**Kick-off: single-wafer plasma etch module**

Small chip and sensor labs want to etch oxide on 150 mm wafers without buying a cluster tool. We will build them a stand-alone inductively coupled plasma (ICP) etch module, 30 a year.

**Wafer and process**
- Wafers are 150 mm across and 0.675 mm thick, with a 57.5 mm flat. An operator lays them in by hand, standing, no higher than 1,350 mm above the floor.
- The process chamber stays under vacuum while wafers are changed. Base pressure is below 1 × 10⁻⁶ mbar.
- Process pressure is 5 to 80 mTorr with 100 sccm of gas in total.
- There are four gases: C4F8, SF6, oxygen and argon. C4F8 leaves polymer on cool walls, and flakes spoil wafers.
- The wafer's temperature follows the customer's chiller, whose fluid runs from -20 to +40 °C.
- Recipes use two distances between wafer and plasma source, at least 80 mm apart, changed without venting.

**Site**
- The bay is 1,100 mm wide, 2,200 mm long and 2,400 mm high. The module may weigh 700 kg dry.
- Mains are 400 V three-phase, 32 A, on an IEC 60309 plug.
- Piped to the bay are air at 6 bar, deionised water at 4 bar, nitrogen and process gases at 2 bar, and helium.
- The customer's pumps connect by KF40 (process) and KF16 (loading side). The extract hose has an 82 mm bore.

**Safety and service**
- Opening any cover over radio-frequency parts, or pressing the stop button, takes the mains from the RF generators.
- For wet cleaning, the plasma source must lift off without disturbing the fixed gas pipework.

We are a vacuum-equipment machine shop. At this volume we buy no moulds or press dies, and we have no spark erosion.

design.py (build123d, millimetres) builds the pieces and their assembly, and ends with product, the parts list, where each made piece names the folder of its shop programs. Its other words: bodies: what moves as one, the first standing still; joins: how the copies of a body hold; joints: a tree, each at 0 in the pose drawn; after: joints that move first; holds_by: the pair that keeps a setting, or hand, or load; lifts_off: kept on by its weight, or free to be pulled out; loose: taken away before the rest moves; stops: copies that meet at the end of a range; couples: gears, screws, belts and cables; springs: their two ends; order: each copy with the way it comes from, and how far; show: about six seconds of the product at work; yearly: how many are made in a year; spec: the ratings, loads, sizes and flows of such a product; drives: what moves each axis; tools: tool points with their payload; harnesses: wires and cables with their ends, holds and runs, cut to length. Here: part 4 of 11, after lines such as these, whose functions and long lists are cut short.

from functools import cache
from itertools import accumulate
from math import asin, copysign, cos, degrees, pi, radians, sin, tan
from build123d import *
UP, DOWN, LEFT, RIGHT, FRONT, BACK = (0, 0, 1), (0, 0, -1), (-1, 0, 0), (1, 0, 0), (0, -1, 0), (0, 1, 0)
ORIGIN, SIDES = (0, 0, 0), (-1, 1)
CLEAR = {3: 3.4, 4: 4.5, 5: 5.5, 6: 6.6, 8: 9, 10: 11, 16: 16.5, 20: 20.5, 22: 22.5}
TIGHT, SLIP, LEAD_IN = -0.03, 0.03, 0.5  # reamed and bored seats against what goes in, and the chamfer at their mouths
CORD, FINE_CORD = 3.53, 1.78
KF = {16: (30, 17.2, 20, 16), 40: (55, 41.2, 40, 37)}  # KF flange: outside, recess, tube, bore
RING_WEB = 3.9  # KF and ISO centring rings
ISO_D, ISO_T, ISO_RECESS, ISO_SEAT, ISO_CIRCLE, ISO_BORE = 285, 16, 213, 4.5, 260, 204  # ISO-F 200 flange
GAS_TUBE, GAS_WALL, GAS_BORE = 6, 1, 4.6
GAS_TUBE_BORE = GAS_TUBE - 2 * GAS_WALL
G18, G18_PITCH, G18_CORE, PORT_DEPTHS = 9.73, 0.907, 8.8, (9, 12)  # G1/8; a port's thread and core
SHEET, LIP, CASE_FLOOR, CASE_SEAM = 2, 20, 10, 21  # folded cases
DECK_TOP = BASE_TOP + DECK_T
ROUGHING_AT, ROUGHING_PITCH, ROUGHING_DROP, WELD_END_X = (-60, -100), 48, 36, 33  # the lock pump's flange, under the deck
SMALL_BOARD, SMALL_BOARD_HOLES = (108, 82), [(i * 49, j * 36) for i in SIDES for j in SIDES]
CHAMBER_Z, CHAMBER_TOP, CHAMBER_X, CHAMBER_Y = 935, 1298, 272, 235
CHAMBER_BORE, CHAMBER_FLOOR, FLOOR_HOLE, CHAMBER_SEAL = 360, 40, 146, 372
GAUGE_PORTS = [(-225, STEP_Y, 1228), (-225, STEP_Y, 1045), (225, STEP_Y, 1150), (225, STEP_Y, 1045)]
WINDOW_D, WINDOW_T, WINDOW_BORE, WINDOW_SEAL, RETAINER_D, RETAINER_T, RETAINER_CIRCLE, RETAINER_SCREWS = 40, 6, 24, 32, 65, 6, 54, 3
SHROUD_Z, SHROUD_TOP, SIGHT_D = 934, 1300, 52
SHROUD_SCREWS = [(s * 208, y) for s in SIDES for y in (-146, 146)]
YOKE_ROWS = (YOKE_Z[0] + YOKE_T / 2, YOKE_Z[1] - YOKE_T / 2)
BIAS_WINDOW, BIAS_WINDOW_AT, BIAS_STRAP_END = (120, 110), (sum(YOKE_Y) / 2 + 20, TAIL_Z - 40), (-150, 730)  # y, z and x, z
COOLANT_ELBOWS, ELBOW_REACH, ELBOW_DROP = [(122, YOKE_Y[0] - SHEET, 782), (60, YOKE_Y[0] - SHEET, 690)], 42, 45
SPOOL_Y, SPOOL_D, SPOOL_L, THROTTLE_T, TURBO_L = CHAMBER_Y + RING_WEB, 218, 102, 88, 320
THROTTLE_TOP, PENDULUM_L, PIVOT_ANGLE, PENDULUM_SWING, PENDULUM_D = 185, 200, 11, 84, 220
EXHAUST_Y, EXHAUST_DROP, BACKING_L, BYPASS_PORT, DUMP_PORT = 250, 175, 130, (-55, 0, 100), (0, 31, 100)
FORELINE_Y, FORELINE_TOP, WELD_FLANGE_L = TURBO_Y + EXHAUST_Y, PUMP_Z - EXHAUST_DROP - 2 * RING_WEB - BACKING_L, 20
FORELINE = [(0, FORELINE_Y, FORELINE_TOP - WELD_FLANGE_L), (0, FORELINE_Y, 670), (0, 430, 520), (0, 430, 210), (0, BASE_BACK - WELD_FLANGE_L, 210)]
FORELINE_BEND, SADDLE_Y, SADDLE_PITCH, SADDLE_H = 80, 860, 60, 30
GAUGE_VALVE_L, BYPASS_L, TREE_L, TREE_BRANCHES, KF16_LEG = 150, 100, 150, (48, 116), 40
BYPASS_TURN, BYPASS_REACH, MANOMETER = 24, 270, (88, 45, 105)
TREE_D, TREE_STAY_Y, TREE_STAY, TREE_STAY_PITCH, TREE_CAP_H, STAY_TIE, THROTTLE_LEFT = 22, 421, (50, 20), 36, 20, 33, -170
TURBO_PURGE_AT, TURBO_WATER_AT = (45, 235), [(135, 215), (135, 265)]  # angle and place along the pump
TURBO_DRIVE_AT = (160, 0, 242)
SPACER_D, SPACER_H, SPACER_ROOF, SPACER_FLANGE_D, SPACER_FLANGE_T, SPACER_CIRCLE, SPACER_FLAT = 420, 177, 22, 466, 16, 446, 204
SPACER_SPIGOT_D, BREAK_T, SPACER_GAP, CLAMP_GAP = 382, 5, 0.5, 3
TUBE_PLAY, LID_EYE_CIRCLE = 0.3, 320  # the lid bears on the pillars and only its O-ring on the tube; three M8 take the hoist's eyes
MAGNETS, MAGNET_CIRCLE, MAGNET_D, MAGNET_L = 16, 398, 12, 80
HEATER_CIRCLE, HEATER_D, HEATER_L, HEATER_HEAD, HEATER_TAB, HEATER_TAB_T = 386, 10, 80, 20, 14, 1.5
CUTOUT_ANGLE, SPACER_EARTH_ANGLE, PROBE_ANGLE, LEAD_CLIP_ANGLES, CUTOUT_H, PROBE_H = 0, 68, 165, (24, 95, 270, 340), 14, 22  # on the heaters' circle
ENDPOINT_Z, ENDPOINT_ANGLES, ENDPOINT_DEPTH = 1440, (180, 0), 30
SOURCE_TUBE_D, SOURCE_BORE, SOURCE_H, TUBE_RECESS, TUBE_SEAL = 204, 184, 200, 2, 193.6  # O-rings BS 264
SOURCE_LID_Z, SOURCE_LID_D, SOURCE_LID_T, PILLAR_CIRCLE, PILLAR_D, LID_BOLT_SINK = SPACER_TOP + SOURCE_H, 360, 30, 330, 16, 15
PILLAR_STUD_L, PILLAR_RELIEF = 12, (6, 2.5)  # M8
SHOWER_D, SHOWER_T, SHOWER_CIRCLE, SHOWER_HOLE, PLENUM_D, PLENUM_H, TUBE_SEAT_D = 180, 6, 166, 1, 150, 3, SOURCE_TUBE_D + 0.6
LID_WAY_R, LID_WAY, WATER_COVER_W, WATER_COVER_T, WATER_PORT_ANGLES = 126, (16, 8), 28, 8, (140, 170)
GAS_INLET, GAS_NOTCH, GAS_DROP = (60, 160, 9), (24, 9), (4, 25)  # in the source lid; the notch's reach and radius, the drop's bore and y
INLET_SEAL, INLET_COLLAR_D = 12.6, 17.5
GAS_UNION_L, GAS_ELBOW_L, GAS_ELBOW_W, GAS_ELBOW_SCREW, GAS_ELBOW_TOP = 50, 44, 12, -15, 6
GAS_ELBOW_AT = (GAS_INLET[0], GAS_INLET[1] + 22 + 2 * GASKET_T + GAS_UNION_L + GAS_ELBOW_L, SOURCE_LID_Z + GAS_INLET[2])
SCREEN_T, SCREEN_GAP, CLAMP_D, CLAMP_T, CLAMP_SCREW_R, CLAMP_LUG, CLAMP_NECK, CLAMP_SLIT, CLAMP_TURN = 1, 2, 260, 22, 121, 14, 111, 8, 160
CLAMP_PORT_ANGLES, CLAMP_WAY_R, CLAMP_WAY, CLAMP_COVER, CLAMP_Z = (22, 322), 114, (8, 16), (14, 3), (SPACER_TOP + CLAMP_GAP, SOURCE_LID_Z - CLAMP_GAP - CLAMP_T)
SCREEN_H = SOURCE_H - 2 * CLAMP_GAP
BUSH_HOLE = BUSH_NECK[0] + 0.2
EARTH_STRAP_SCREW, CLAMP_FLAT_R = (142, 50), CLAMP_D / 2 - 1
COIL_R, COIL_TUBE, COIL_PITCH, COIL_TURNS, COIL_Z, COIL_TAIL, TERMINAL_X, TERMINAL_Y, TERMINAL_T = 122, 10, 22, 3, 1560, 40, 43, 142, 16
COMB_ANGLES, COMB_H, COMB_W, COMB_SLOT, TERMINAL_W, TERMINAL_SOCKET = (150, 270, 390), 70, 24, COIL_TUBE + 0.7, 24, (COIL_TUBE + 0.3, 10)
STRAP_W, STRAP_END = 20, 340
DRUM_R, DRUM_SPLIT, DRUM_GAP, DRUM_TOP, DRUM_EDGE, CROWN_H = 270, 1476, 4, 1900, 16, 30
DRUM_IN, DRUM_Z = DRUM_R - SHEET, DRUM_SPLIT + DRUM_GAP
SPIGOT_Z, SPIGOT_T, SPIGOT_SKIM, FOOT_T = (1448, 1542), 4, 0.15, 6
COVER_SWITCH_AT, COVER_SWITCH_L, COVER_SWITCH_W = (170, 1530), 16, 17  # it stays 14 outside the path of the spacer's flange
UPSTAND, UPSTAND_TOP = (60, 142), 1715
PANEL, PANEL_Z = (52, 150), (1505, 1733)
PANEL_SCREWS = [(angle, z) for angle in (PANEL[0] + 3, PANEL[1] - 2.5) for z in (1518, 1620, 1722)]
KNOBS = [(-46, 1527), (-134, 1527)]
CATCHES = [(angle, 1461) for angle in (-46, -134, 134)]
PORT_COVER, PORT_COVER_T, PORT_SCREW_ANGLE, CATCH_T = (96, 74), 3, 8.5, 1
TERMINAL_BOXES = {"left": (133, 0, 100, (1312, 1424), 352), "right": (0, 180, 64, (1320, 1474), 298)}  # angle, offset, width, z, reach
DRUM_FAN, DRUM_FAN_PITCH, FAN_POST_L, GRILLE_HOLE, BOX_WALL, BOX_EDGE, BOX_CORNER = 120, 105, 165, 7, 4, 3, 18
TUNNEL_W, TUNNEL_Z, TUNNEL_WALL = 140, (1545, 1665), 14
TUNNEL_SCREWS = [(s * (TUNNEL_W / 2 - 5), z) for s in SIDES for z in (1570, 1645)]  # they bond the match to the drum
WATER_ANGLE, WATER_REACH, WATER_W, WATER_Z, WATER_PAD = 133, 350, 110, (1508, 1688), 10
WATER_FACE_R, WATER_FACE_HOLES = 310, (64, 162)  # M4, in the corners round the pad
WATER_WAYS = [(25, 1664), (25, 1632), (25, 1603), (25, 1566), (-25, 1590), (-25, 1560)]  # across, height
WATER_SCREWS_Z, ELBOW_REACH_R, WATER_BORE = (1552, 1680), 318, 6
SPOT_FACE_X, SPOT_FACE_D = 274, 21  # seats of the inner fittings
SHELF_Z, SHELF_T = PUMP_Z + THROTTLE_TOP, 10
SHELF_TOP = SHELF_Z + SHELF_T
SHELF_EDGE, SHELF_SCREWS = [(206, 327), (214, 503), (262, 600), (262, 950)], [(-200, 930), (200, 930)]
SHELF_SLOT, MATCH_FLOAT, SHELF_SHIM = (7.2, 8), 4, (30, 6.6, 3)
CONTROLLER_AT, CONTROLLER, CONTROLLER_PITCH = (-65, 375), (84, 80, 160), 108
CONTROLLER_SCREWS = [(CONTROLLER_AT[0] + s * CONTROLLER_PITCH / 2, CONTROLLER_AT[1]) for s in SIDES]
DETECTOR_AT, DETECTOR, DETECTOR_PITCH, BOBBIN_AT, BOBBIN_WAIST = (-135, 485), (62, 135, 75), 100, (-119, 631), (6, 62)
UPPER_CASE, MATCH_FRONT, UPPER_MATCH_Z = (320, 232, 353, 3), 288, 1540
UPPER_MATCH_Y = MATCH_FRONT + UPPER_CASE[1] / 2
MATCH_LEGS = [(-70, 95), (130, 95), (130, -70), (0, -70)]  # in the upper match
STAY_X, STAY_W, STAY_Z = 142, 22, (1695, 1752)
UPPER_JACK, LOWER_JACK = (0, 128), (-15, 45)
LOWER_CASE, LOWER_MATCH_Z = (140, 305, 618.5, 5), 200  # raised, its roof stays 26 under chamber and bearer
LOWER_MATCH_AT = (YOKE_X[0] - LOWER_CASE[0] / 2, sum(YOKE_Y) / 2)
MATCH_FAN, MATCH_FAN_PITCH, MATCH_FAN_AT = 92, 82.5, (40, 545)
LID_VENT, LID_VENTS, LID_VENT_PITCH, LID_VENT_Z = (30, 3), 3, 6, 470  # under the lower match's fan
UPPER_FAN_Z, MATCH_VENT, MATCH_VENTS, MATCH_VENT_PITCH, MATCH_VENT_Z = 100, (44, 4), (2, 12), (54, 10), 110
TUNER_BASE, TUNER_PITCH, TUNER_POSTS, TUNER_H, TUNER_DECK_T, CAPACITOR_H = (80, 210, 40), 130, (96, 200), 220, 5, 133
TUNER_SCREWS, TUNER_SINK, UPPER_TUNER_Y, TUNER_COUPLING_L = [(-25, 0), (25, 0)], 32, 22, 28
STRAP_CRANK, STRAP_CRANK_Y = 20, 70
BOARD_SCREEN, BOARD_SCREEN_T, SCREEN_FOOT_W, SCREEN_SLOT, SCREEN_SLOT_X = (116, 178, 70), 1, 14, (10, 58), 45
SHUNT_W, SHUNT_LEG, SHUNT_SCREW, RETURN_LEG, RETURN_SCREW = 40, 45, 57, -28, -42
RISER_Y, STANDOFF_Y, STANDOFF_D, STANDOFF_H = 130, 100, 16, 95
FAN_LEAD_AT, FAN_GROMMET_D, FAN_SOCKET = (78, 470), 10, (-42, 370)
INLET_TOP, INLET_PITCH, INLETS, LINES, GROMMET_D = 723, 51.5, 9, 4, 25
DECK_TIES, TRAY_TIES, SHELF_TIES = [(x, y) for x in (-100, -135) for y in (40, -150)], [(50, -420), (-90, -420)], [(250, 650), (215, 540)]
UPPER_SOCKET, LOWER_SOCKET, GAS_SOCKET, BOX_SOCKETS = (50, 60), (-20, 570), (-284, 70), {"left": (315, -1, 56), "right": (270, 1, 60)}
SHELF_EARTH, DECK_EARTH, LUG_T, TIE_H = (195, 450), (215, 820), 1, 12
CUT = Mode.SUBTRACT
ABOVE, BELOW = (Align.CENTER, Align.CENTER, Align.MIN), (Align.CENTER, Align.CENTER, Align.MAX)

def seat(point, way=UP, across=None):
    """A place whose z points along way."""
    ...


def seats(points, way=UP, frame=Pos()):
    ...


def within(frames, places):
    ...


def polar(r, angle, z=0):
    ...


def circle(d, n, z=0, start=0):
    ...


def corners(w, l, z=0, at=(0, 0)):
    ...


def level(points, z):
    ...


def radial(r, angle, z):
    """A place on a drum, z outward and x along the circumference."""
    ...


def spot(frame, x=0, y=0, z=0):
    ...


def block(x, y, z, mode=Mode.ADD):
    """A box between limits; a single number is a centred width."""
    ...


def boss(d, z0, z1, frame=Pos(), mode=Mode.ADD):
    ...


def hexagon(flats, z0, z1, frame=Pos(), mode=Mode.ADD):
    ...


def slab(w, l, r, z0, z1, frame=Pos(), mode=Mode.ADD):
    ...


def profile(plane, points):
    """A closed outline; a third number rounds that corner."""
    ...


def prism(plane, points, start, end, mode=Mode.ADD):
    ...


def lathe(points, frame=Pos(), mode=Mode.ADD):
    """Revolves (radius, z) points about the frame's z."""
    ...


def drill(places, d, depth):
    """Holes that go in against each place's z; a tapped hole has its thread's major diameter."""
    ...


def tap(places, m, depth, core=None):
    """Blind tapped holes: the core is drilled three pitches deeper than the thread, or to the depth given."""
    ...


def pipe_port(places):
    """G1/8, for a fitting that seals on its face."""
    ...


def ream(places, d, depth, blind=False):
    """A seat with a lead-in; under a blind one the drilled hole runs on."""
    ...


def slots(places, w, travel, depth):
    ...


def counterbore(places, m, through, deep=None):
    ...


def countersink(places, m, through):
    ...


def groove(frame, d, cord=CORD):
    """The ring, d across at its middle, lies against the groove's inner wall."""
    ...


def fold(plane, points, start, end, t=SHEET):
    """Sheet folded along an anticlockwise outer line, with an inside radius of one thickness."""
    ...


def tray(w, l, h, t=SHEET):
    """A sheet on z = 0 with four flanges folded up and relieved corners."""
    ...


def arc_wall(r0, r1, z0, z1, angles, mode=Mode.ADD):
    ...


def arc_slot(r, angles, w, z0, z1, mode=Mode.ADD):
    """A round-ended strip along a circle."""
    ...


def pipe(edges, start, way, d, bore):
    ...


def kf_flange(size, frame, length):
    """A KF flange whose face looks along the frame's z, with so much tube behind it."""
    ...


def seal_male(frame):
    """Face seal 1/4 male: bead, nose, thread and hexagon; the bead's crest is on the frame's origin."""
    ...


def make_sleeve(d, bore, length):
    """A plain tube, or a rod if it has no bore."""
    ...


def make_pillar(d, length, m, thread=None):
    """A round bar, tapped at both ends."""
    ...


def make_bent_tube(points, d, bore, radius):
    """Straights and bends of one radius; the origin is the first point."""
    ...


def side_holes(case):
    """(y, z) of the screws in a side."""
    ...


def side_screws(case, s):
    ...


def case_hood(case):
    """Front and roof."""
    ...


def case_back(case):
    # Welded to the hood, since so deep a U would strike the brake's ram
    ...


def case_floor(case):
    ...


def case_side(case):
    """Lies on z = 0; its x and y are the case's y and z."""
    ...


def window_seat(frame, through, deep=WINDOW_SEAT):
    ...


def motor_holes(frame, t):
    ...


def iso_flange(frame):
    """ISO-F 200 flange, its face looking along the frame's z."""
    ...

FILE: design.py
def make_throttle_plate():
    """The origin is on its shaft."""
    with BuildPart() as p:
        with BuildSketch(Plane.XY.offset(THROTTLE_T / 2 - 5)):
            Circle(20)
            Rectangle(PENDULUM_L, 36, align=(Align.MAX, Align.CENTER))
            with Locations((-PENDULUM_L, 0)):
                Circle(PENDULUM_D / 2)
        extrude(amount=10)
        boss(20, -60, THROTTLE_T / 2 + 20)
    return p.part


def make_turbo_pump():
    """z runs from the inlet to the motor's end; the exhaust points along +y."""
    exhaust = seat((0, EXHAUST_DROP, EXHAUST_Y), BACK)
    with BuildPart() as p:
        lathe([(ISO_BORE / 2, ISO_T), (112, ISO_T), (112, 70), (128, 86), (128, 195), (135, 195), (135, 290, 6), (105, 290), (105, TURBO_L, 8), (0, TURBO_L),
               (0, 280), (15.05, 280), (15.05, 200), (45, 200), (45, 272), (ISO_BORE / 2, 272)])
        iso_flange(seat(ORIGIN, DOWN))
        slab(90, 80, 6, -45, 0, turbo_drive())
        kf_flange(40, exhaust, 50)
        drill([exhaust], KF[40][3], 90)
        drill([turbo_purge(), *turbo_water()], G18, 8)
        drill(turbo_water(), 4, 14)
        boss(6, TURBO_WATER_AT[0][1] - 3, TURBO_WATER_AT[1][1] + 3, Pos(polar(121, TURBO_WATER_AT[0][0])), CUT)
        drill([turbo_purge()], 4, 40)
    return p.part


def turbo_drive():
    """The face of the pump's own controller."""
    return seat(TURBO_DRIVE_AT, RIGHT)


def turbo_purge():
    return radial(135, *TURBO_PURGE_AT)


def turbo_water():
    return [radial(135, *at) for at in TURBO_WATER_AT]


def make_turbo_rotor():
    with BuildPart() as p:
        lathe([(0, 20), (40, 20), (40, 196), (15, 196), (15, 280), (0, 280)])
        for z in range(50, 190, 22):
            boss(ISO_BORE - 4, z, z + 5)
        with Locations(*[Rot(0, 0, 20 * k) * Pos(68, 0, 32) * Rot(50, 0, 0) for k in range(18)]):
            Box(62, 18, 1.5)
    return p.part


def make_inline_valve(size, length, d, reach):
    """Pneumatic valve with its ports in line along z and its actuator slanting toward +y at 45 degrees."""
    body = KF[size][0] + 8
    with BuildPart() as p:
        boss(body, 22, length - 22)
        lathe([(0, 0), (body / 2 - 3, 0), (body / 2 - 3, 0.3 * reach), (d / 2 - 3, 0.3 * reach), (d / 2 - 3, reach / 2), (d / 2, reach / 2), (d / 2, reach, 4), (0, reach)], valve_head(length))
        kf_flange(size, seat(ORIGIN, DOWN), 22)
        kf_flange(size, Pos(0, 0, length), 22)
        drill([valve_head(length) * Pos(0, 0, reach)], G18, 7)
        boss(KF[size][3], 0, length, mode=CUT)
    return p.part


def valve_head(length):
    return seat((0, 0, min(length / 2, 42)), (0, 1, 1))

def make_backing_valve():
    """KF40 in line, with a KF16 bypass port and a G1/8 port for the helium behind the seat."""
    port = seat(BYPASS_PORT, LEFT)
    with BuildPart() as p:
        slab(62, 62, 6, 16, BACKING_L - 16)
        lathe([(0, 0), (30, 0), (30, 95, 5), (0, 95)], seat((31, 0, 55), RIGHT))
        kf_flange(40, seat(ORIGIN, DOWN), 16)
        kf_flange(40, Pos(0, 0, BACKING_L), 16)
        kf_flange(16, port, 24)
        boss(KF[40][3], 0, BACKING_L, mode=CUT)
        drill([port], KF[16][3], 50)
        drill([backing_pilot(), seat(DUMP_PORT, BACK)], G18, 7)
        drill([seat(DUMP_PORT, BACK)], 4, DUMP_PORT[1])
    return p.part


def backing_pilot():
    return seat((126, 0, 55), RIGHT)


def make_gauge_tree():
    branches = seats([(0, KF16_LEG, z) for z in TREE_BRANCHES], BACK)
    with BuildPart() as p:
        boss(TREE_D, 20, TREE_L - 20)
        for face in (seat(ORIGIN, DOWN), Pos(0, 0, TREE_L)):
            kf_flange(16, face, 20)
        for face in branches:
            kf_flange(16, face, KF16_LEG)
        boss(KF[16][3] + 1, 20, TREE_L - 20, mode=CUT)
        drill(branches, KF[16][3], KF16_LEG)
    return p.part


def tree_clamp(h):
    """One half of the clamp that carries the gauge tree; the origin is on the tube's axis."""
    with BuildPart() as p:
        block(TREE_STAY[0], (0.5, h), TREE_STAY[1])
        boss(TREE_D, -TREE_STAY[1], TREE_STAY[1], mode=CUT)
        drill(seats([(s * TREE_STAY_PITCH / 2, h, 0) for s in SIDES], BACK), CLEAR[6], h)
    return p.part


def make_tree_stay():
    with BuildPart() as p:
        add(tree_clamp(THROTTLE_LEFT - GAUGE_PORTS[1][0]))
        tap([Pos(0, STAY_TIE, TREE_STAY[1] / 2)], 5, 9)
    return p.part


def make_tree_cap():
    return tree_clamp(TREE_CAP_H)


def make_angle_valve(actuator):
    """KF16 corner: in along z, out along x; without an actuator it is a plain elbow."""
    outlet = seat((KF16_LEG, 0, KF16_LEG), RIGHT)
    with BuildPart() as p:
        slab(32, 32, 6, KF16_LEG - 16, KF16_LEG + 16)
        if actuator:
            slab(40, 40, 6, KF16_LEG + 16, KF16_LEG + 16 + actuator)
        kf_flange(16, seat(ORIGIN, DOWN), KF16_LEG - 16)
        kf_flange(16, outlet, KF16_LEG - 14)
        boss(KF[16][3], 0, KF16_LEG + 10, mode=CUT)
        drill([outlet], KF[16][3] - 1, KF16_LEG)
    return p.part


def make_gauge(d, neck, length):
    with BuildPart() as p:
        lathe([(0, neck), (d / 2, neck, 1), (d / 2, neck + length, 3), (0, neck + length)])
        kf_flange(16, seat(ORIGIN, DOWN), neck)
    return p.part


def make_manometer():
    d, neck, length = MANOMETER
    with BuildPart() as p:
        add(make_gauge(d, neck, length))
        boss(d + 4, neck + length - 22, neck + length - 6)  # the band that holds its end cover
    return p.part


def make_weld_flange(size):
    with BuildPart() as p:
        kf_flange(size, seat(ORIGIN, DOWN), WELD_FLANGE_L)
    return p.part


def weld_end():
    """Where a corrugated hose is welded to a unit on the deck."""
    return seat((WELD_END_X, 0, ELBOW_REACH), RIGHT)


def roughing_feet():
    return seats([(0, s * ROUGHING_PITCH / 2, 0) for s in SIDES], DOWN)


def make_roughing_elbow():
    with BuildPart() as p:
        slab(38, ROUGHING_PITCH + 14, 5, 0, 8)
        slab(32, 32, 5, 8, ELBOW_REACH + 16)
        boss(KF[16][2], -WELD_END_X, 0, weld_end())
        kf_flange(16, seat((0, 0, -ROUGHING_DROP), DOWN), ROUGHING_DROP)  # KF16 flange
        boss(KF[16][3] + 1, 0, ELBOW_REACH + 10, mode=CUT)
        drill([weld_end()], KF[16][3], WELD_END_X)
        drill(roughing_feet(), 6, 8)
    return p.part


def make_vent_filter():
    """Nitrogen comes in by the compression nut under the deck."""
    with BuildPart() as p:
        lathe([(0, -18), (5.5, -18), (5.5, -13), (8, -13), (8, 0), (19, 0), (19, ELBOW_REACH + 20, 4), (0, ELBOW_REACH + 20)])
        hexagon(13, -30, -18)
        boss(KF[16][2], -WELD_END_X, 0, weld_end())
        boss(GAS_TUBE_BORE, -30, 8, mode=CUT)
        boss(30, 8, ELBOW_REACH + 14, mode=CUT)
        drill([weld_end()], KF[16][3], WELD_END_X)
    return p.part


def make_foreline():
    return make_bent_tube(FORELINE, *KF[40][2:], FORELINE_BEND)


def make_pipe_saddle():
    """One half of a pipe clamp; the origin is on the pipe's axis."""
    with BuildPart() as p:
        block(SADDLE_PITCH + 20, 30, (0.5, SADDLE_H))
        boss(KF[40][2], -15, 15, seat(ORIGIN, BACK), CUT)
        drill(seats([(s * SADDLE_PITCH / 2, 0, SADDLE_H) for s in SIDES]), CLEAR[6], SADDLE_H)
    return p.part


def make_saddle_block():
    h = FORELINE[-1][2] - SADDLE_H - DECK_TOP
    with BuildPart() as p:
        block(SADDLE_PITCH + 20, 30, (0, h))
        for z, way in ((0, DOWN), (h, UP)):
            tap(seats([(s * SADDLE_PITCH / 2, 0, z) for s in SIDES], way), 6, 14)
    return p.part


def beyond(face):
    """Where the next part's flange stands, across a centring ring."""
    return face * Pos(0, 0, RING_WEB)


def clamp_place(joint):
    return joint[0] * Pos(0, 0, RING_WEB / 2) * Rot(0, 0, joint[1])


# ---- Source
def tube_seat(frame, play=0):
    boss(TUBE_SEAT_D, -TUBE_RECESS, 0, frame, CUT)
    groove(frame * Pos(0, 0, play - TUBE_RECESS), TUBE_SEAL)


def on_spacer(angle, z=SPACER_H):
    """On the heaters' circle; y runs along it."""
    return Rot(0, 0, angle) * Pos(HEATER_CIRCLE / 2, 0, z)


def heater_places(z=SPACER_H):
    return [on_spacer(angle, z) for angle in range(45, 360, 90)]


def endpoint_ports(base):
    return [radial(SPACER_FLAT, angle, ENDPOINT_Z - base) for angle in ENDPOINT_ANGLES]


def make_source_spacer():
    """Kept at 120 C so that polymer stays off it; the magnets' cusps keep the plasma off its wall."""
    roof, spigot = SPACER_H - SPACER_ROOF, SPACER_SPIGOT_D / 2
    with BuildPart() as p:
        lathe([(CHAMBER_BORE / 2, SPACER_GAP), (spigot, SPACER_GAP), (spigot, BREAK_T), (SPACER_FLANGE_D / 2, BREAK_T),
               (SPACER_FLANGE_D / 2, SPACER_FLANGE_T), (SPACER_D / 2, SPACER_FLANGE_T), (SPACER_D / 2, SPACER_H),
               (SOURCE_BORE / 2, SPACER_H), (SOURCE_BORE / 2, roof), (CHAMBER_BORE / 2, roof)])
        tube_seat(Pos(0, 0, SPACER_H))
        drill(seats(circle(SPACER_CIRCLE, 8, SPACER_FLANGE_T, 22.5)), CLEAR[8], SPACER_FLANGE_T)
        drill(seats(circle(MAGNET_CIRCLE, MAGNETS, BREAK_T, 180 / MAGNETS), DOWN), MAGNET_D + 0.2, MAGNET_L + 1)
        ream(heater_places(), HEATER_D, HEATER_L + 1)
        tap([*within(heater_places(), [Pos(0, HEATER_TAB)]), on_spacer(CUTOUT_ANGLE)], 4, 10)
        tap([on_spacer(angle) for angle in (SPACER_EARTH_ANGLE, *LEAD_CLIP_ANGLES)], 5, 11)
        tap([earth_strap_place(SPACER_H) * Pos(EARTH_STRAP_SCREW)], 5, 11)
        tap([on_spacer(PROBE_ANGLE)], 6, 12)
        tap(seats(circle(PILLAR_CIRCLE, 6, SPACER_H, 30)), 8, 14)
        for port in endpoint_ports(CHAMBER_TOP):
            boss(RETAINER_D + 1, 0, 10, port, CUT)
            window_seat(port, ENDPOINT_DEPTH)
    return p.part


def make_thermal_break():
    with BuildPart() as p:
        boss(SPACER_FLANGE_D, 0, BREAK_T)
        Hole(SPACER_SPIGOT_D / 2 + 0.5)
        drill(seats(circle(SPACER_CIRCLE, 8, BREAK_T, 22.5)), CLEAR[8], BREAK_T)
    return p.part


def make_cartridge_heater():
    """It hangs by its flange."""
    with BuildPart() as p:
        boss(HEATER_D - 0.05, -HEATER_L, 6)
        boss(7, 6, HEATER_HEAD)
        slab(14, HEATER_TAB + 13, 5, 0, HEATER_TAB_T, Pos(0, HEATER_TAB / 2 - 1))
        drill([Pos(0, HEATER_TAB, HEATER_TAB_T)], CLEAR[4], HEATER_TAB_T)
    return p.part


def make_heater_cutout():
    with BuildPart() as p:
        boss(4, -6, 0)
        hexagon(17, 0, 4)
        boss(16, 4, CUTOUT_H)
        boss(3, CUTOUT_H, CUTOUT_H + 2)
    return p.part


def make_spacer_probe():
    with BuildPart() as p:
        boss(6, -10, 0)
        hexagon(10, 0, 6)
        boss(5, 6, PROBE_H)
    return p.part


def make_source_tube():
    return make_sleeve(SOURCE_TUBE_D, SOURCE_BORE, SOURCE_H + 2 * TUBE_RECESS - TUBE_PLAY)


def make_screen():
    """Electrostatic screen: its slits run across the coil, and its open seam keeps it from being a shorted turn."""
    with BuildPart() as p:
        arc_wall(SOURCE_TUBE_D / 2, SOURCE_TUBE_D / 2 + SCREEN_T, 0, SCREEN_H, (SCREEN_GAP / 2, 360 - SCREEN_GAP / 2))
        with Locations(*[radial(SOURCE_TUBE_D / 2, 20 * k + 10, SCREEN_H / 2) for k in range(18)]):
            Box(5, SCREEN_H - 2 * CLAMP_T - 12, 6, mode=CUT)
    return p.part


def clamp_screw():
    return seat((CLAMP_SCREW_R, -CLAMP_LUG, CLAMP_T / 2), FRONT)


def clamp_ports():
    return [radial(CLAMP_FLAT_R, angle, CLAMP_T / 2) for angle in CLAMP_PORT_ANGLES]


def clamp_earth():
    return radial(CLAMP_FLAT_R, 180, CLAMP_T / 2)


def earth_strap_place(z):
    return Pos(0, 0, z) * Rot(0, 0, CLAMP_TURN + 180)


def make_cooling_clamp():
    """A slit ring that draws the screen onto the tube and keeps the tube's seal cool."""
    with BuildPart() as p:
        boss(CLAMP_D, 0, CLAMP_T)
        Hole(SOURCE_TUBE_D / 2 + SCREEN_T)
        block((0, CLAMP_D), CLAMP_SLIT, (0, CLAMP_T), CUT)
        for wide, deep in (CLAMP_COVER, CLAMP_WAY):
            arc_slot(CLAMP_WAY_R, CLAMP_PORT_ANGLES, wide, CLAMP_T - deep, CLAMP_T, CUT)
        with Locations(*clamp_ports(), clamp_earth()):
            Box(40, CLAMP_T, 2, align=ABOVE, mode=CUT)
        pipe_port(clamp_ports())
        prism(Plane.XY, [(CLAMP_NECK, -CLAMP_LUG, 3.5), (CLAMP_NECK, -CLAMP_D), (CLAMP_D, -CLAMP_D), (CLAMP_D, -CLAMP_LUG)], 0, CLAMP_T, CUT)
        tap([clamp_earth()], 3, 7, 8)
        drill([clamp_screw()], BUSH_HOLE, CLAMP_LUG)
        tap([seat((CLAMP_SCREW_R, CLAMP_SLIT / 2, CLAMP_T / 2), FRONT)], 5, 17)
    return p.part


def make_earth_strap():
    """From the lower clamp to a bare pad on the spacer; it stands on edge, and gives as the hot spacer grows."""
    (x, y), r, t, w, z = EARTH_STRAP_SCREW, CLAMP_FLAT_R, SHEET, STRAP_W / 2, CLAMP_GAP + CLAMP_T / 2
    with BuildPart() as p:
        fold(Plane.XZ, [(r, z + w), (r, 0), (x + w, 0)], -y - w, w - y, t)
        block((r, r + t), (-w, y), (z - w, z + w))
        drill([seat((r + t, 0, z), RIGHT)], CLEAR[3], t)
        drill([Pos(x, y, t)], CLEAR[5], t)
    return p.part


def make_clamp_cover():
    with BuildPart() as p:
        arc_slot(CLAMP_WAY_R, CLAMP_PORT_ANGLES, CLAMP_COVER[0] - 0.3, 0, CLAMP_COVER[1])
    return p.part


def make_coil():
    """Three turns of water-cooled tube; both tails lie on the +x side."""
    with BuildPart() as p:
        with BuildLine() as path:
            turns = [Helix(COIL_PITCH, COIL_PITCH, COIL_R, center=(0, 0, k * COIL_PITCH)) for k in range(COIL_TURNS)]
            Line(turns[0] @ 0 - (0, COIL_TAIL, 0), turns[0] @ 0)
            Line(turns[-1] @ 1, turns[-1] @ 1 + (0, COIL_TAIL, 0))
        wire = Wire(path.line.edges())
        pipe(wire.edges(), wire @ 0, wire % 0, COIL_TUBE, COIL_TUBE - 2)
    return p.part


def terminal_port():
    return seat((TERMINAL_W / 2, 0, 0), RIGHT)


def make_coil_terminal():
    """The origin is on the tail's axis; turned over, the same block serves the other tail. Water enters in line with the tail."""
    with BuildPart() as p:
        block(TERMINAL_W, (-10, 30), TERMINAL_T)
        drill([seat((-TERMINAL_W / 2, 0, 0), LEFT)], *TERMINAL_SOCKET)
        drill([terminal_port()], WATER_BORE, TERMINAL_W)
        pipe_port([terminal_port()])
        drill([Pos(-6, TERMINAL_Y - COIL_R, TERMINAL_T / 2)], 5, TERMINAL_T)
    return p.part


def make_coil_comb():
    """The origin is on its pillar, level with the lowest turn."""
    inner = COIL_R - PILLAR_CIRCLE / 2
    with BuildPart() as p:
        block((inner - 6, 16), COMB_W, (-13, COMB_H - 13))
        Hole(PILLAR_D / 2)
        with BuildSketch(Plane.XZ):
            with Locations(*[(inner - COIL_TUBE / 2, k * COIL_PITCH) for k in range(COIL_TURNS)]):
                SlotOverall(2 * COIL_TUBE, COMB_SLOT)
        extrude(amount=COMB_W / 2, both=True, mode=CUT)
        drill([seat((16, 0, COIL_PITCH), RIGHT)], 4, 10)
    return p.part


def make_source_pillar():
    r, (neck, relief) = PILLAR_D / 2, PILLAR_RELIEF
    with BuildPart() as p:
        lathe([(0, -PILLAR_STUD_L), (3, -PILLAR_STUD_L), (4, 1 - PILLAR_STUD_L), (4, -relief), (neck / 2, -relief), (neck / 2, 0), (r, 0), (r, SOURCE_H - LEAD_IN), (r - LEAD_IN, SOURCE_H), (0, SOURCE_H)])
        tap([Pos(0, 0, SOURCE_H)], 8, 20)
    return p.part


def make_coil_strap():
    """Cranked: the live one rises to the source's tune capacitor, the earthy one is turned over."""
    end, top, w = STRAP_END - TERMINAL_Y, STRAP_CRANK + SHEET, STRAP_W / 2
    with BuildPart() as p:
        fold(Plane.YZ, [(-w, 0), (STRAP_CRANK_Y, 0), (STRAP_CRANK_Y, top / 2)], -w, w)
        fold(Plane.YZ, [(end, top), (STRAP_CRANK_Y - SHEET, top), (STRAP_CRANK_Y - SHEET, top / 2)], -w, w)
        boss(STRAP_W, STRAP_CRANK, top, Pos(0, end))
        drill([Pos(0, 0, SHEET), Pos(0, end, top)], CLEAR[5], SHEET)
    return p.part


def make_source_lid():
    """Gas passes a cross way and a drop into the plenum over the shower plate; water runs once round its top."""
    inlet, t, (x, y, z), (reach, corner) = seat(GAS_INLET, BACK), SOURCE_LID_T, GAS_INLET, GAS_NOTCH
    with BuildPart() as p:
        boss(SOURCE_LID_D, 0, t)
        tube_seat(seat(ORIGIN, DOWN), TUBE_PLAY)
        boss(PLENUM_D, 0, TUBE_RECESS + PLENUM_H, mode=CUT)
        arc_slot(LID_WAY_R, (WATER_PORT_ANGLES[1], WATER_PORT_ANGLES[0] + 360), LID_WAY[0], t - LID_WAY[1], t, CUT)
        counterbore(seats(circle(PILLAR_CIRCLE, 6, t, 30)), 8, t, LID_BOLT_SINK)
        tap(seats(circle(LID_EYE_CIRCLE, 3, t)), 8, 16)
        tap(seats(circle(SHOWER_CIRCLE, 6, TUBE_RECESS, 30), DOWN) + seats(corners(DRUM_FAN_PITCH, DRUM_FAN_PITCH, t)), 4, 10)
        prism(Plane.XY, [(x - reach, y, corner), (x + 2 * reach, y), (x + 2 * reach, SOURCE_LID_D), (x - reach, SOURCE_LID_D)], 0, t, CUT)
        drill([inlet], GAS_BORE, y - GAS_DROP[1] + GAS_BORE)
        drill([seat((x, GAS_DROP[1], 0), DOWN)], GAS_DROP[0], z)
        pipe_port([inlet])
    return p.part


def cover_ports():
    return seats([polar(LID_WAY_R, angle, WATER_COVER_T) for angle in WATER_PORT_ANGLES])


def make_water_cover():
    with BuildPart() as p:
        boss(2 * LID_WAY_R + WATER_COVER_W, 0, WATER_COVER_T)
        Hole(LID_WAY_R - WATER_COVER_W / 2)
        drill(cover_ports(), G18, WATER_COVER_T)
    return p.part


def make_shower_plate():
    with BuildPart() as p:
        boss(SHOWER_D, 0, SHOWER_T)
        drill(seats([point for k in (1, 2, 3) for point in circle(44 * k, 6 * k, SHOWER_T)]), SHOWER_HOLE, SHOWER_T)
        countersink(seats(circle(SHOWER_CIRCLE, 6, start=30), DOWN), 4, SHOWER_T)
    return p.part


def make_gas_inlet():
    with BuildPart() as p:
        boss(G18, -7, 0)
        boss(INLET_COLLAR_D, 0, 3)
        seal_male(Pos(0, 0, 22))
        groove(seat(ORIGIN, DOWN), INLET_SEAL, FINE_CORD)
        Hole(GAS_BORE / 2)
    return p.part


# ---- Drum; each piece's z starts at its own lower edge
def round_holes(holes, base, r=DRUM_R + 8):
    return [radial(r, angle, z - base) for angle, z in holes]


def round_drum(offset):
    """How many degrees from a radius a line so far beside it meets the drum."""
    return degrees(asin(offset / DRUM_R))


def box_entries():
    return [(angle + round_drum(across), sum(z) / 2) for angle, across, _, z, _ in TERMINAL_BOXES.values()]


def port_screws():
    return [(angle + s * PORT_SCREW_ANGLE, ENDPOINT_Z) for angle in ENDPOINT_ANGLES for s in SIDES]


def back_screws():
    return [(90, TUNNEL_Z[0] + TUNNEL_WALL / 2), (90, TUNNEL_Z[1] - TUNNEL_WALL / 2), *[(WATER_ANGLE, z) for z in WATER_SCREWS_Z]]


def back_openings(base):
    """RF window, gas and water holes, which the band's upstand and the back panel share."""
    slab(TUNNEL_W - 20, TUNNEL_Z[1] - TUNNEL_Z[0] - 2 * TUNNEL_WALL, 6, -30, 8, radial(DRUM_R, 90, sum(TUNNEL_Z) / 2 - base), CUT)
    drill(round_holes([(90 - round_drum(GAS_INLET[0]), SOURCE_LID_Z + GAS_INLET[2])], base), 27, 20)
    drill(round_holes([(WATER_ANGLE + round_drum(v), z) for v, z in WATER_WAYS], base), SPOT_FACE_D + 1, 20)
    drill(round_holes(back_screws(), base), CLEAR[4], 20)


def make_drum_band():
    with BuildPart() as p:
        boss(2 * DRUM_R, 0, UPSTAND_TOP - SHROUD_TOP)
        Hole(DRUM_IN)
        arc_wall(DRUM_IN - 1, DRUM_R + 1, DRUM_SPLIT - SHROUD_TOP, UPSTAND_TOP - SHROUD_TOP, (UPSTAND[1], UPSTAND[0] + 360), CUT)
        back_openings(SHROUD_TOP)
        drill(round_holes(CATCHES, SHROUD_TOP), CLEAR[6], 20)
        drill(round_holes(port_screws(), SHROUD_TOP), 4, 20)
        drill(round_holes([(angle, ENDPOINT_Z) for angle in ENDPOINT_ANGLES], SHROUD_TOP), 14, 20)
        drill(round_holes(box_entries(), SHROUD_TOP), GROMMET_D, 20)
    return p.part


def make_drum_spigot():
    """Welded inside the band; its upper part is skimmed to let the cover slide on."""
    step, h = DRUM_SPLIT - SPIGOT_Z[0], SPIGOT_Z[1] - SPIGOT_Z[0]
    with BuildPart() as p:
        lathe([(DRUM_IN - SPIGOT_T, 0), (DRUM_IN, 0), (DRUM_IN, step), (DRUM_IN - SPIGOT_SKIM, step), (DRUM_IN - SPIGOT_SKIM, h), (DRUM_IN - SPIGOT_T, h)])
        drill(round_holes(CATCHES, SPIGOT_Z[0]), 6, 20)
        drill(round_holes(KNOBS, SPIGOT_Z[0]), 8, 20)
        drill(round_holes(PANEL_SCREWS[::3], SPIGOT_Z[0]), CLEAR[5], 20)
        drill(round_holes([COVER_SWITCH_AT], SPIGOT_Z[0]), 12, 20)
    return p.part


def make_cover_switch():
    """Screwed into the spigot from inside, under the cover's coded magnet."""
    with BuildPart() as p:
        boss(12, 0.5 - SPIGOT_T, 0)
        hexagon(COVER_SWITCH_W, 0, COVER_SWITCH_L)
    return p.part


def make_drum_foot():
    with BuildPart() as p:
        boss(2 * DRUM_IN, 0, FOOT_T)
        Hole(SPACER_FLANGE_D / 2 + 7)
        drill(seats(level(SHROUD_SCREWS, FOOT_T)), CLEAR[6], FOOT_T)
    return p.part


def make_drum_shell():
    with BuildPart() as p:
        boss(2 * DRUM_R, 0, DRUM_TOP - CROWN_H - DRUM_Z)
        Hole(DRUM_IN)
        arc_wall(DRUM_IN - 1, DRUM_R + 1, 0, UPSTAND_TOP - DRUM_Z, (UPSTAND[0] - 0.3, UPSTAND[1] + 0.3), CUT)
        drill(round_holes(KNOBS, DRUM_Z), CLEAR[8], 20)
        drill(round_holes(PANEL_SCREWS, DRUM_Z), 4, 20)
    return p.part


def grille_holes():
    return seats([point for k in range(6) for point in circle(21 * k, 6 * k or 1, CROWN_H)])


def make_drum_crown():
    with BuildPart() as p:
        lathe([(DRUM_IN, 0), (DRUM_R, 0), (DRUM_R, CROWN_H, DRUM_EDGE), (0, CROWN_H), (0, CROWN_H - SHEET), (DRUM_IN, CROWN_H - SHEET, DRUM_EDGE - SHEET)])
        drill(grille_holes(), GRILLE_HOLE, SHEET)  # fan grille
    return p.part


def make_back_panel():
    with BuildPart() as p:
        arc_wall(DRUM_R, DRUM_R + SHEET, 0, PANEL_Z[1] - PANEL_Z[0], PANEL)
        back_openings(PANEL_Z[0])
        drill(round_holes(PANEL_SCREWS, PANEL_Z[0]), CLEAR[4], 20)
    return p.part


def drum_skin(outline, t):
    """What an outline, seen along x, cuts from a sheet rolled to lie on the drum."""
    extrude(outline, DRUM_R + 10, dir=RIGHT)
    boss(2 * (DRUM_R + t), -100, 100, Rot(0, 0, 180), Mode.INTERSECT)
    boss(2 * DRUM_R, -100, 100, Rot(0, 0, 180), CUT)


def make_port_cover():
    w, h = PORT_COVER
    with BuildPart() as p:
        drum_skin(profile(Plane.YZ, [(w / 2 + 3, 0, 7), (0, h / 2 + 14, 33), (-w / 2 - 3, 0, 7), (0, -h / 2 - 14, 33)]), PORT_COVER_T)
        drill([radial(DRUM_R + 8, s * PORT_SCREW_ANGLE, 0) for s in SIDES], CLEAR[4], 20)
        drill([radial(DRUM_R + 8, 0, 0)], 10, 20)
    return p.part


def make_fibre_port():
    with BuildPart() as p:
        boss(10, -5, 0)
        hexagon(17, 0, 6)
        boss(6.35, 6, 16)
        Hole(1.6)
    return p.part


def make_catch_plate():
    with BuildPart() as p:
        drum_skin(profile(Plane.YZ, [(-33, -11), (33, -11), (33, 11), (-33, 11)]), CATCH_T)
        drill([radial(DRUM_R + 8, 0, 0)], CLEAR[6], 20)
    return p.part


def make_star_knob():
    with BuildPart() as p:
        lathe([(0, -14), (4, -14), (4, 0), (11, 0), (12, 16), (29, 20), (29, 36, 6), (0, 38)])
        drill(seats(circle(78, 7, 40)), 25, 30)
    return p.part


def box_lid_screws(side, out=0):
    _, across, w, (z0, z1), reach = TERMINAL_BOXES[side]
    return seats([(reach + out, across + u, (z1 - z0) / 2 + v) for u, v, _ in corners(w - 12, z1 - z0 - 12)], RIGHT)


def terminal_box(side):
    """A pocketed block, its back bored to the drum; x points out of the drum."""
    _, across, w, (z0, z1), reach = TERMINAL_BOXES[side]
    mouth = seat((reach, across, (z1 - z0) / 2), RIGHT)
    with BuildPart() as p:
        slab(w, z1 - z0, BOX_EDGE, -150, 0, mouth)
        slab(w - 2 * BOX_WALL, z1 - z0 - 2 * BOX_WALL, BOX_CORNER, -150, 0, mouth, CUT)
        boss(2 * DRUM_R, -1, z1 - z0 + 1, Rot(0, 0, 180), CUT)
        tap(box_lid_screws(side), 3, 8)
        drill([box_socket(side)], CLEAR[16], BOX_WALL)
        if side == "right":
            drill(heater_terminal_screws(), CLEAR[3], BOX_WALL)
    return p.part


def terminal_lid(side):
    _, _, w, (z0, z1), _ = TERMINAL_BOXES[side]
    with BuildPart() as p:
        slab(w, z1 - z0, BOX_EDGE, 0, SHEET)
        drill(seats(corners(w - 12, z1 - z0 - 12, SHEET)), CLEAR[3], SHEET)
    return p.part


def make_sensor_box():
    return terminal_box("left")


def make_heater_box():
    return terminal_box("right")


def make_sensor_box_lid():
    return terminal_lid("left")


def make_heater_box_lid():
    return terminal_lid("right")


def make_rf_tunnel():
    h = TUNNEL_Z[1] - TUNNEL_Z[0]
    with BuildPart() as p:
        block(TUNNEL_W, (DRUM_R - 20, MATCH_FRONT), (0, h))
        slab(TUNNEL_W - 20, h - 2 * TUNNEL_WALL, 6, -50, 0, seat((0, MATCH_FRONT, h / 2), BACK), CUT)
        boss(2 * (DRUM_R + SHEET), 0, h, mode=CUT)
        tap(seats([(0, DRUM_R, z - TUNNEL_Z[0]) for _, z in back_screws()[:2]], FRONT), 4, 12)
        tap(seats([(x, MATCH_FRONT, z - TUNNEL_Z[0]) for x, z in TUNNEL_SCREWS], BACK), 4, 10)
        drill([Pos(GAS_ELBOW_AT[0] + GAS_ELBOW_SCREW, GAS_ELBOW_AT[1], h)], 5, TUNNEL_WALL)
    return p.part


def water_ports(base=0):
    """Two quick couplings, two elbows on the side pad and two straight fittings; x points out of the drum."""
    ends = seats([(WATER_REACH, v, z - base) for v, z in WATER_WAYS], RIGHT)
    return [*ends[:2], *seats([(ELBOW_REACH_R, WATER_W / 2 + WATER_PAD, z - base) for _, z in WATER_WAYS[2:4]], BACK), *ends[4:]]


def inner_water_ports(base=0):
    return seats([(SPOT_FACE_X, v, z - base) for v, z in WATER_WAYS], LEFT)


def make_water_block():
    """Takes the three circuits through the drum's wall."""
    h, outer, inner = WATER_Z[1] - WATER_Z[0], water_ports(WATER_Z[0]), inner_water_ports(WATER_Z[0])
    with BuildPart() as p:
        block((DRUM_R - 10, WATER_REACH), WATER_W, (0, h))
        slab(52, h - 44, 5, 0, WATER_PAD, seat((ELBOW_REACH_R - 6, WATER_W / 2, h / 2), BACK))
        boss(2 * (DRUM_R + SHEET), 0, h, Rot(0, 0, 180), CUT)
        for port in inner:
            boss(SPOT_FACE_D, 0, 10, port, CUT)
        for port, depth in water_drillings(inner, outer):
            drill([port], WATER_BORE, depth)
        pipe_port(inner + outer)
        tap(seats(corners(*WATER_FACE_HOLES), UP, seat((WATER_FACE_R, WATER_W / 2, h / 2), BACK)), 4, 8)
        tap(seats([(DRUM_R, 0, z - WATER_Z[0]) for z in WATER_SCREWS_Z], LEFT), 4, 12)
    return p.part


def water_drillings(inner, outer):
    """(port, depth): each way is drilled from both its ports to just past the point where they meet."""
    ways = [(port, Vector(spot(start, z=SPOT_FACE_X - ELBOW_REACH_R))) for start, end in zip(inner, outer) for port in (start, end)]
    return [(port, (port.position - meeting).length + WATER_BORE) for port, meeting in ways]


# ---- Shelf and matching units
def make_shelf():
    with BuildPart() as p:
        prism(Plane.XY, [(*point, 8) for point in SHELF_EDGE + [(-x, y) for x, y in SHELF_EDGE[::-1]]], 0, SHELF_T)
        drill(seats(level(CONTROLLER_SCREWS, SHELF_T)), CLEAR[6], SHELF_T)
        slots(seats(level(SHELF_SCREWS, SHELF_T)), *SHELF_SLOT, SHELF_T)
        countersink(seats(level(shelf_unit_screws(), 0), DOWN), 8, SHELF_T)
        drill(seats(level([*SHELF_TIES, SHELF_EARTH], SHELF_T)), 5, SHELF_T)
    return p.part


def shelf_unit_screws():
    return [*[(x, UPPER_MATCH_Y + y) for x, y in MATCH_LEGS], BOBBIN_AT, *[(DETECTOR_AT[0], DETECTOR_AT[1] + s * DETECTOR_PITCH / 2) for s in SIDES]]


def make_valve_controller():
    w, l, h = CONTROLLER
    with BuildPart() as p:
        prism(Plane.YZ, [(-l / 2, 0), (l / 2, 0), (l / 2, h, 15), (-l / 2, h, 15)], -w / 2, w / 2)
        slab(CONTROLLER_PITCH + 20, 40, 5, 0, 5)
        drill(seats([(s * CONTROLLER_PITCH / 2, 0, 5) for s in SIDES]), CLEAR[6], 5)
    return p.part


def make_endpoint_detector():
    w, l, h = DETECTOR
    with BuildPart() as p:
        prism(Plane.XZ, [(-w / 2, 0), (w / 2, 0), (w / 2, h, 12), (-w / 2, h, 12)], -l / 2, l / 2)
        for y in (-l / 4, l / 2 - 10):  # the rims of its two end covers
            prism(Plane.XZ, [(-w / 2 - 1.5, 0), (w / 2 + 1.5, 0), (w / 2 + 1.5, h + 1.5, 13.5), (-w / 2 - 1.5, h + 1.5, 13.5)], -y - 2, 2 - y)
        drill(seats([(0, s * DETECTOR_PITCH / 2, 0) for s in SIDES], DOWN), 8, 16)
    return p.part


def make_fibre_bobbin():
    low, high = BOBBIN_WAIST
    with BuildPart() as p:
        lathe([(0, 0), (25, 0), (25, low), (16, low), (16, high), (27, high), (27, 70), (0, 70)])
        tap([seat(ORIGIN, DOWN)], 8, 20)
    return p.part


def make_match_leg():
    return make_pillar(25, UPPER_MATCH_Z - SHELF_TOP, 8)

def stay_screws(y, base):
    return [(s * STAY_X, y, z - base) for s in SIDES for z in (STAY_Z[0] + 14, STAY_Z[1] - 14)]


def make_match_stay():
    """The origin is in the middle of its back; turned over, it serves the other side."""
    with BuildPart() as p:
        block(STAY_W, (-80, 0), STAY_Z[1] - STAY_Z[0])
        boss(2 * (DRUM_R + SHEET), -50, 50, Pos(-STAY_X, -MATCH_FRONT), CUT)
        tap(seats([(0, y, z) for _, y, z in stay_screws(0, sum(STAY_Z) / 2)[:2]], BACK), 5, 14)
    return p.part


def make_upper_match_hood():
    front = -UPPER_CASE[1] / 2
    with BuildPart() as p:
        case_hood(UPPER_CASE)
        slab(TUNNEL_W - 20, TUNNEL_Z[1] - TUNNEL_Z[0] - 2 * TUNNEL_WALL, 6, -SHEET, 0, seat((0, front, sum(TUNNEL_Z) / 2 - UPPER_MATCH_Z), FRONT), CUT)
        slots(seats(stay_screws(front, UPPER_MATCH_Z), FRONT), CLEAR[5], MATCH_FLOAT, SHEET)
        slots(seats([(x, front, z - UPPER_MATCH_Z) for x, z in TUNNEL_SCREWS], FRONT), CLEAR[4], MATCH_FLOAT, SHEET)
    return p.part


def fan_opening(frame):
    """The frame lies on the outside of the wall and looks inward."""
    drill([frame * Pos(0, 0, SHEET)], MATCH_FAN - 4, SHEET)
    drill(seats(corners(MATCH_FAN_PITCH, MATCH_FAN_PITCH, SHEET), UP, frame), CLEAR[4], SHEET)


def upper_fan():
    return seat((0, UPPER_CASE[1] / 2, UPPER_FAN_Z), FRONT, LEFT)


def make_upper_match_back():
    with BuildPart() as p:
        case_back(UPPER_CASE)
        fan_opening(upper_fan())
    return p.part


def upper_tuner():
    return Pos(0, UPPER_TUNER_Y, CASE_FLOOR) * Rot(0, 0, -90)


def tuner_holes():
    return level([*TUNER_SCREWS, (SHUNT_SCREW, -TUNER_PITCH / 2)], 0) + corners(*TUNER_POSTS)


def make_upper_match_floor():
    with BuildPart() as p:
        case_floor(UPPER_CASE)
        slots(seats(level(MATCH_LEGS, CASE_FLOOR)), CLEAR[8], MATCH_FLOAT, CASE_FLOOR)
        drill([*seats(tuner_holes(), UP, upper_tuner()), UPPER_MATCH.inverse() * RETURN_FOOT], 5, CASE_FLOOR)
        drill(interlock_screws(interlock_seats()[0]), 4, CASE_FLOOR)
    return p.part


def make_upper_match_lid():
    with BuildPart() as p:
        case_side(UPPER_CASE)
    return p.part


def make_upper_match_side():
    with BuildPart() as p:
        case_side(UPPER_CASE)
        drill([Pos(*UPPER_JACK, SHEET), Pos(*UPPER_SOCKET, SHEET)], CLEAR[16], SHEET)
    return p.part


def hanger_screws(upper):
    """The lower match hangs on the yokes by the top row of its side's screws, and by two below it."""
    return [LOWER_MATCH_AT[1] + y for y, _ in side_holes(LOWER_CASE)[0][slice(-4, None) if upper else slice(-3, -1)]]


def make_lower_match_hood():
    with BuildPart() as p:
        case_hood(LOWER_CASE)
        drill(side_screws(LOWER_CASE, 1)[-6:-2], CLEAR[6], 3 * SHEET)
        drill([seat((LOWER_JACK[0], -LOWER_CASE[1] / 2, LOWER_JACK[1]), FRONT)], CLEAR[16], SHEET)
    return p.part


def make_lower_match_back():
    with BuildPart() as p:
        case_back(LOWER_CASE)
        drill([lower_socket(LOWER_SOCKET), lower_socket(FAN_SOCKET)], CLEAR[16], SHEET)
        with BuildSketch(Plane(lower_socket((0, MATCH_VENT_Z)))):
            with GridLocations(*MATCH_VENT_PITCH, *MATCH_VENTS):
                Rectangle(*MATCH_VENT)
        extrude(amount=-SHEET, mode=CUT)
    return p.part


def make_lower_match_floor():
    with BuildPart() as p:
        case_floor(LOWER_CASE)
        drill(seats(tuner_holes(), DOWN), 5, CASE_FLOOR)
        drill(interlock_screws(interlock_seats()[1]), 4, CASE_FLOOR)
    return p.part


def make_lower_match_lid():
    with BuildPart() as p:
        case_side(LOWER_CASE)
        fan_opening(Pos(*MATCH_FAN_AT))
        drill([Pos(*FAN_LEAD_AT, SHEET)], FAN_GROMMET_D, SHEET)
        with BuildSketch(Plane(Pos(MATCH_FAN_AT[0], LID_VENT_Z))) as vent:
            with GridLocations(0, LID_VENT_PITCH, 1, LID_VENTS):
                SlotOverall(*LID_VENT)
        extrude(vent.sketch, SHEET, mode=CUT)
    return p.part


def make_lower_match_side():
    """It hangs on both yokes; the bias strap and the cooling air pass its window."""
    with BuildPart() as p:
        case_side(LOWER_CASE)
        drill(seats([(y - LOWER_MATCH_AT[1], z - LOWER_MATCH_Z, SHEET) for row, z in enumerate(YOKE_ROWS) for y in hanger_screws(row)]), CLEAR[6], SHEET)
        slab(*BIAS_WINDOW, 10, 0, SHEET, Pos(BIAS_WINDOW_AT[0] - LOWER_MATCH_AT[1], BIAS_WINDOW_AT[1] - LOWER_MATCH_Z), CUT)
    return p.part


def make_fan_guard():
    with BuildPart() as p:
        with BuildSketch():
            RectangleRounded(MATCH_FAN + 4, MATCH_FAN + 4, 5)
            for r in range(44, 12, -7):
                Circle(r, mode=CUT)
                Circle(r - 5)
            for angle in (45, 135):
                Rectangle(MATCH_FAN, 3, rotation=angle)
        extrude(amount=4)
        drill(seats(corners(MATCH_FAN_PITCH, MATCH_FAN_PITCH, 4)), CLEAR[4], 4)
    return p.part


def tuner_axes(z):
    return [(0, s * TUNER_PITCH / 2, z) for s in SIDES]


def make_tuner_base():
    w, l, t = TUNER_BASE
    with BuildPart() as p:
        slab(w, l, 6, 0, t)
        counterbore(seats(tuner_axes(0), DOWN), 6, t, TUNER_SINK)
        counterbore(seats(level(TUNER_SCREWS, t)), 5, t, TUNER_SINK)
    return p.part


def make_tuner_deck():
    with BuildPart() as p:
        slab(BOARD_SCREEN[0] + 4, TUNER_POSTS[1] + 16, 6, 0, TUNER_DECK_T)
        drill(seats([*corners(*TUNER_POSTS), (0, STANDOFF_Y, 0)], DOWN), CLEAR[5], TUNER_DECK_T)
        drill(seats(level(SMALL_BOARD_HOLES, 0), DOWN), 3, TUNER_DECK_T)
        for axis in seats(tuner_axes(TUNER_DECK_T)):
            motor_holes(axis, TUNER_DECK_T)
    return p.part


def make_board_screen():
    """It lies on its roof. Its four feet go under the deck's screws."""
    (w, l, h), t, (wide, high) = BOARD_SCREEN, BOARD_SCREEN_T, SCREEN_SLOT
    (x, y), rim, toe = [pitch / 2 for pitch in TUNER_POSTS], h + t, (TUNER_POSTS[1] + SCREEN_FOOT_W) / 2
    with BuildPart() as p:
        tray(w, l, rim, t)
        block(2 * SCREEN_SLOT_X, l, (rim - 4 * t, rim), CUT)
        for s in SIDES:
            span = sorted((s * (STANDOFF_D / 2 + 2), s * (SCREEN_SLOT_X - wide / 2)))
            block((s * SCREEN_SLOT_X - wide / 2, s * SCREEN_SLOT_X + wide / 2), l, (rim - high, rim), CUT)
            fold(Plane.YZ, [(toe, rim), (l / 2 - t, rim), (l / 2 - t, h / 2)], *span, t)
            fold(Plane.YZ, [(t - l / 2, h / 2), (t - l / 2, rim), (-toe, rim)], *span, t)
        for foot in seats(corners(2 * x - SCREEN_FOOT_W, 2 * y)):
            slab(2 * SCREEN_FOOT_W, SCREEN_FOOT_W, 3, h, rim, foot)
        drill(seats(corners(*TUNER_POSTS, rim)), CLEAR[5], t)
    return p.part
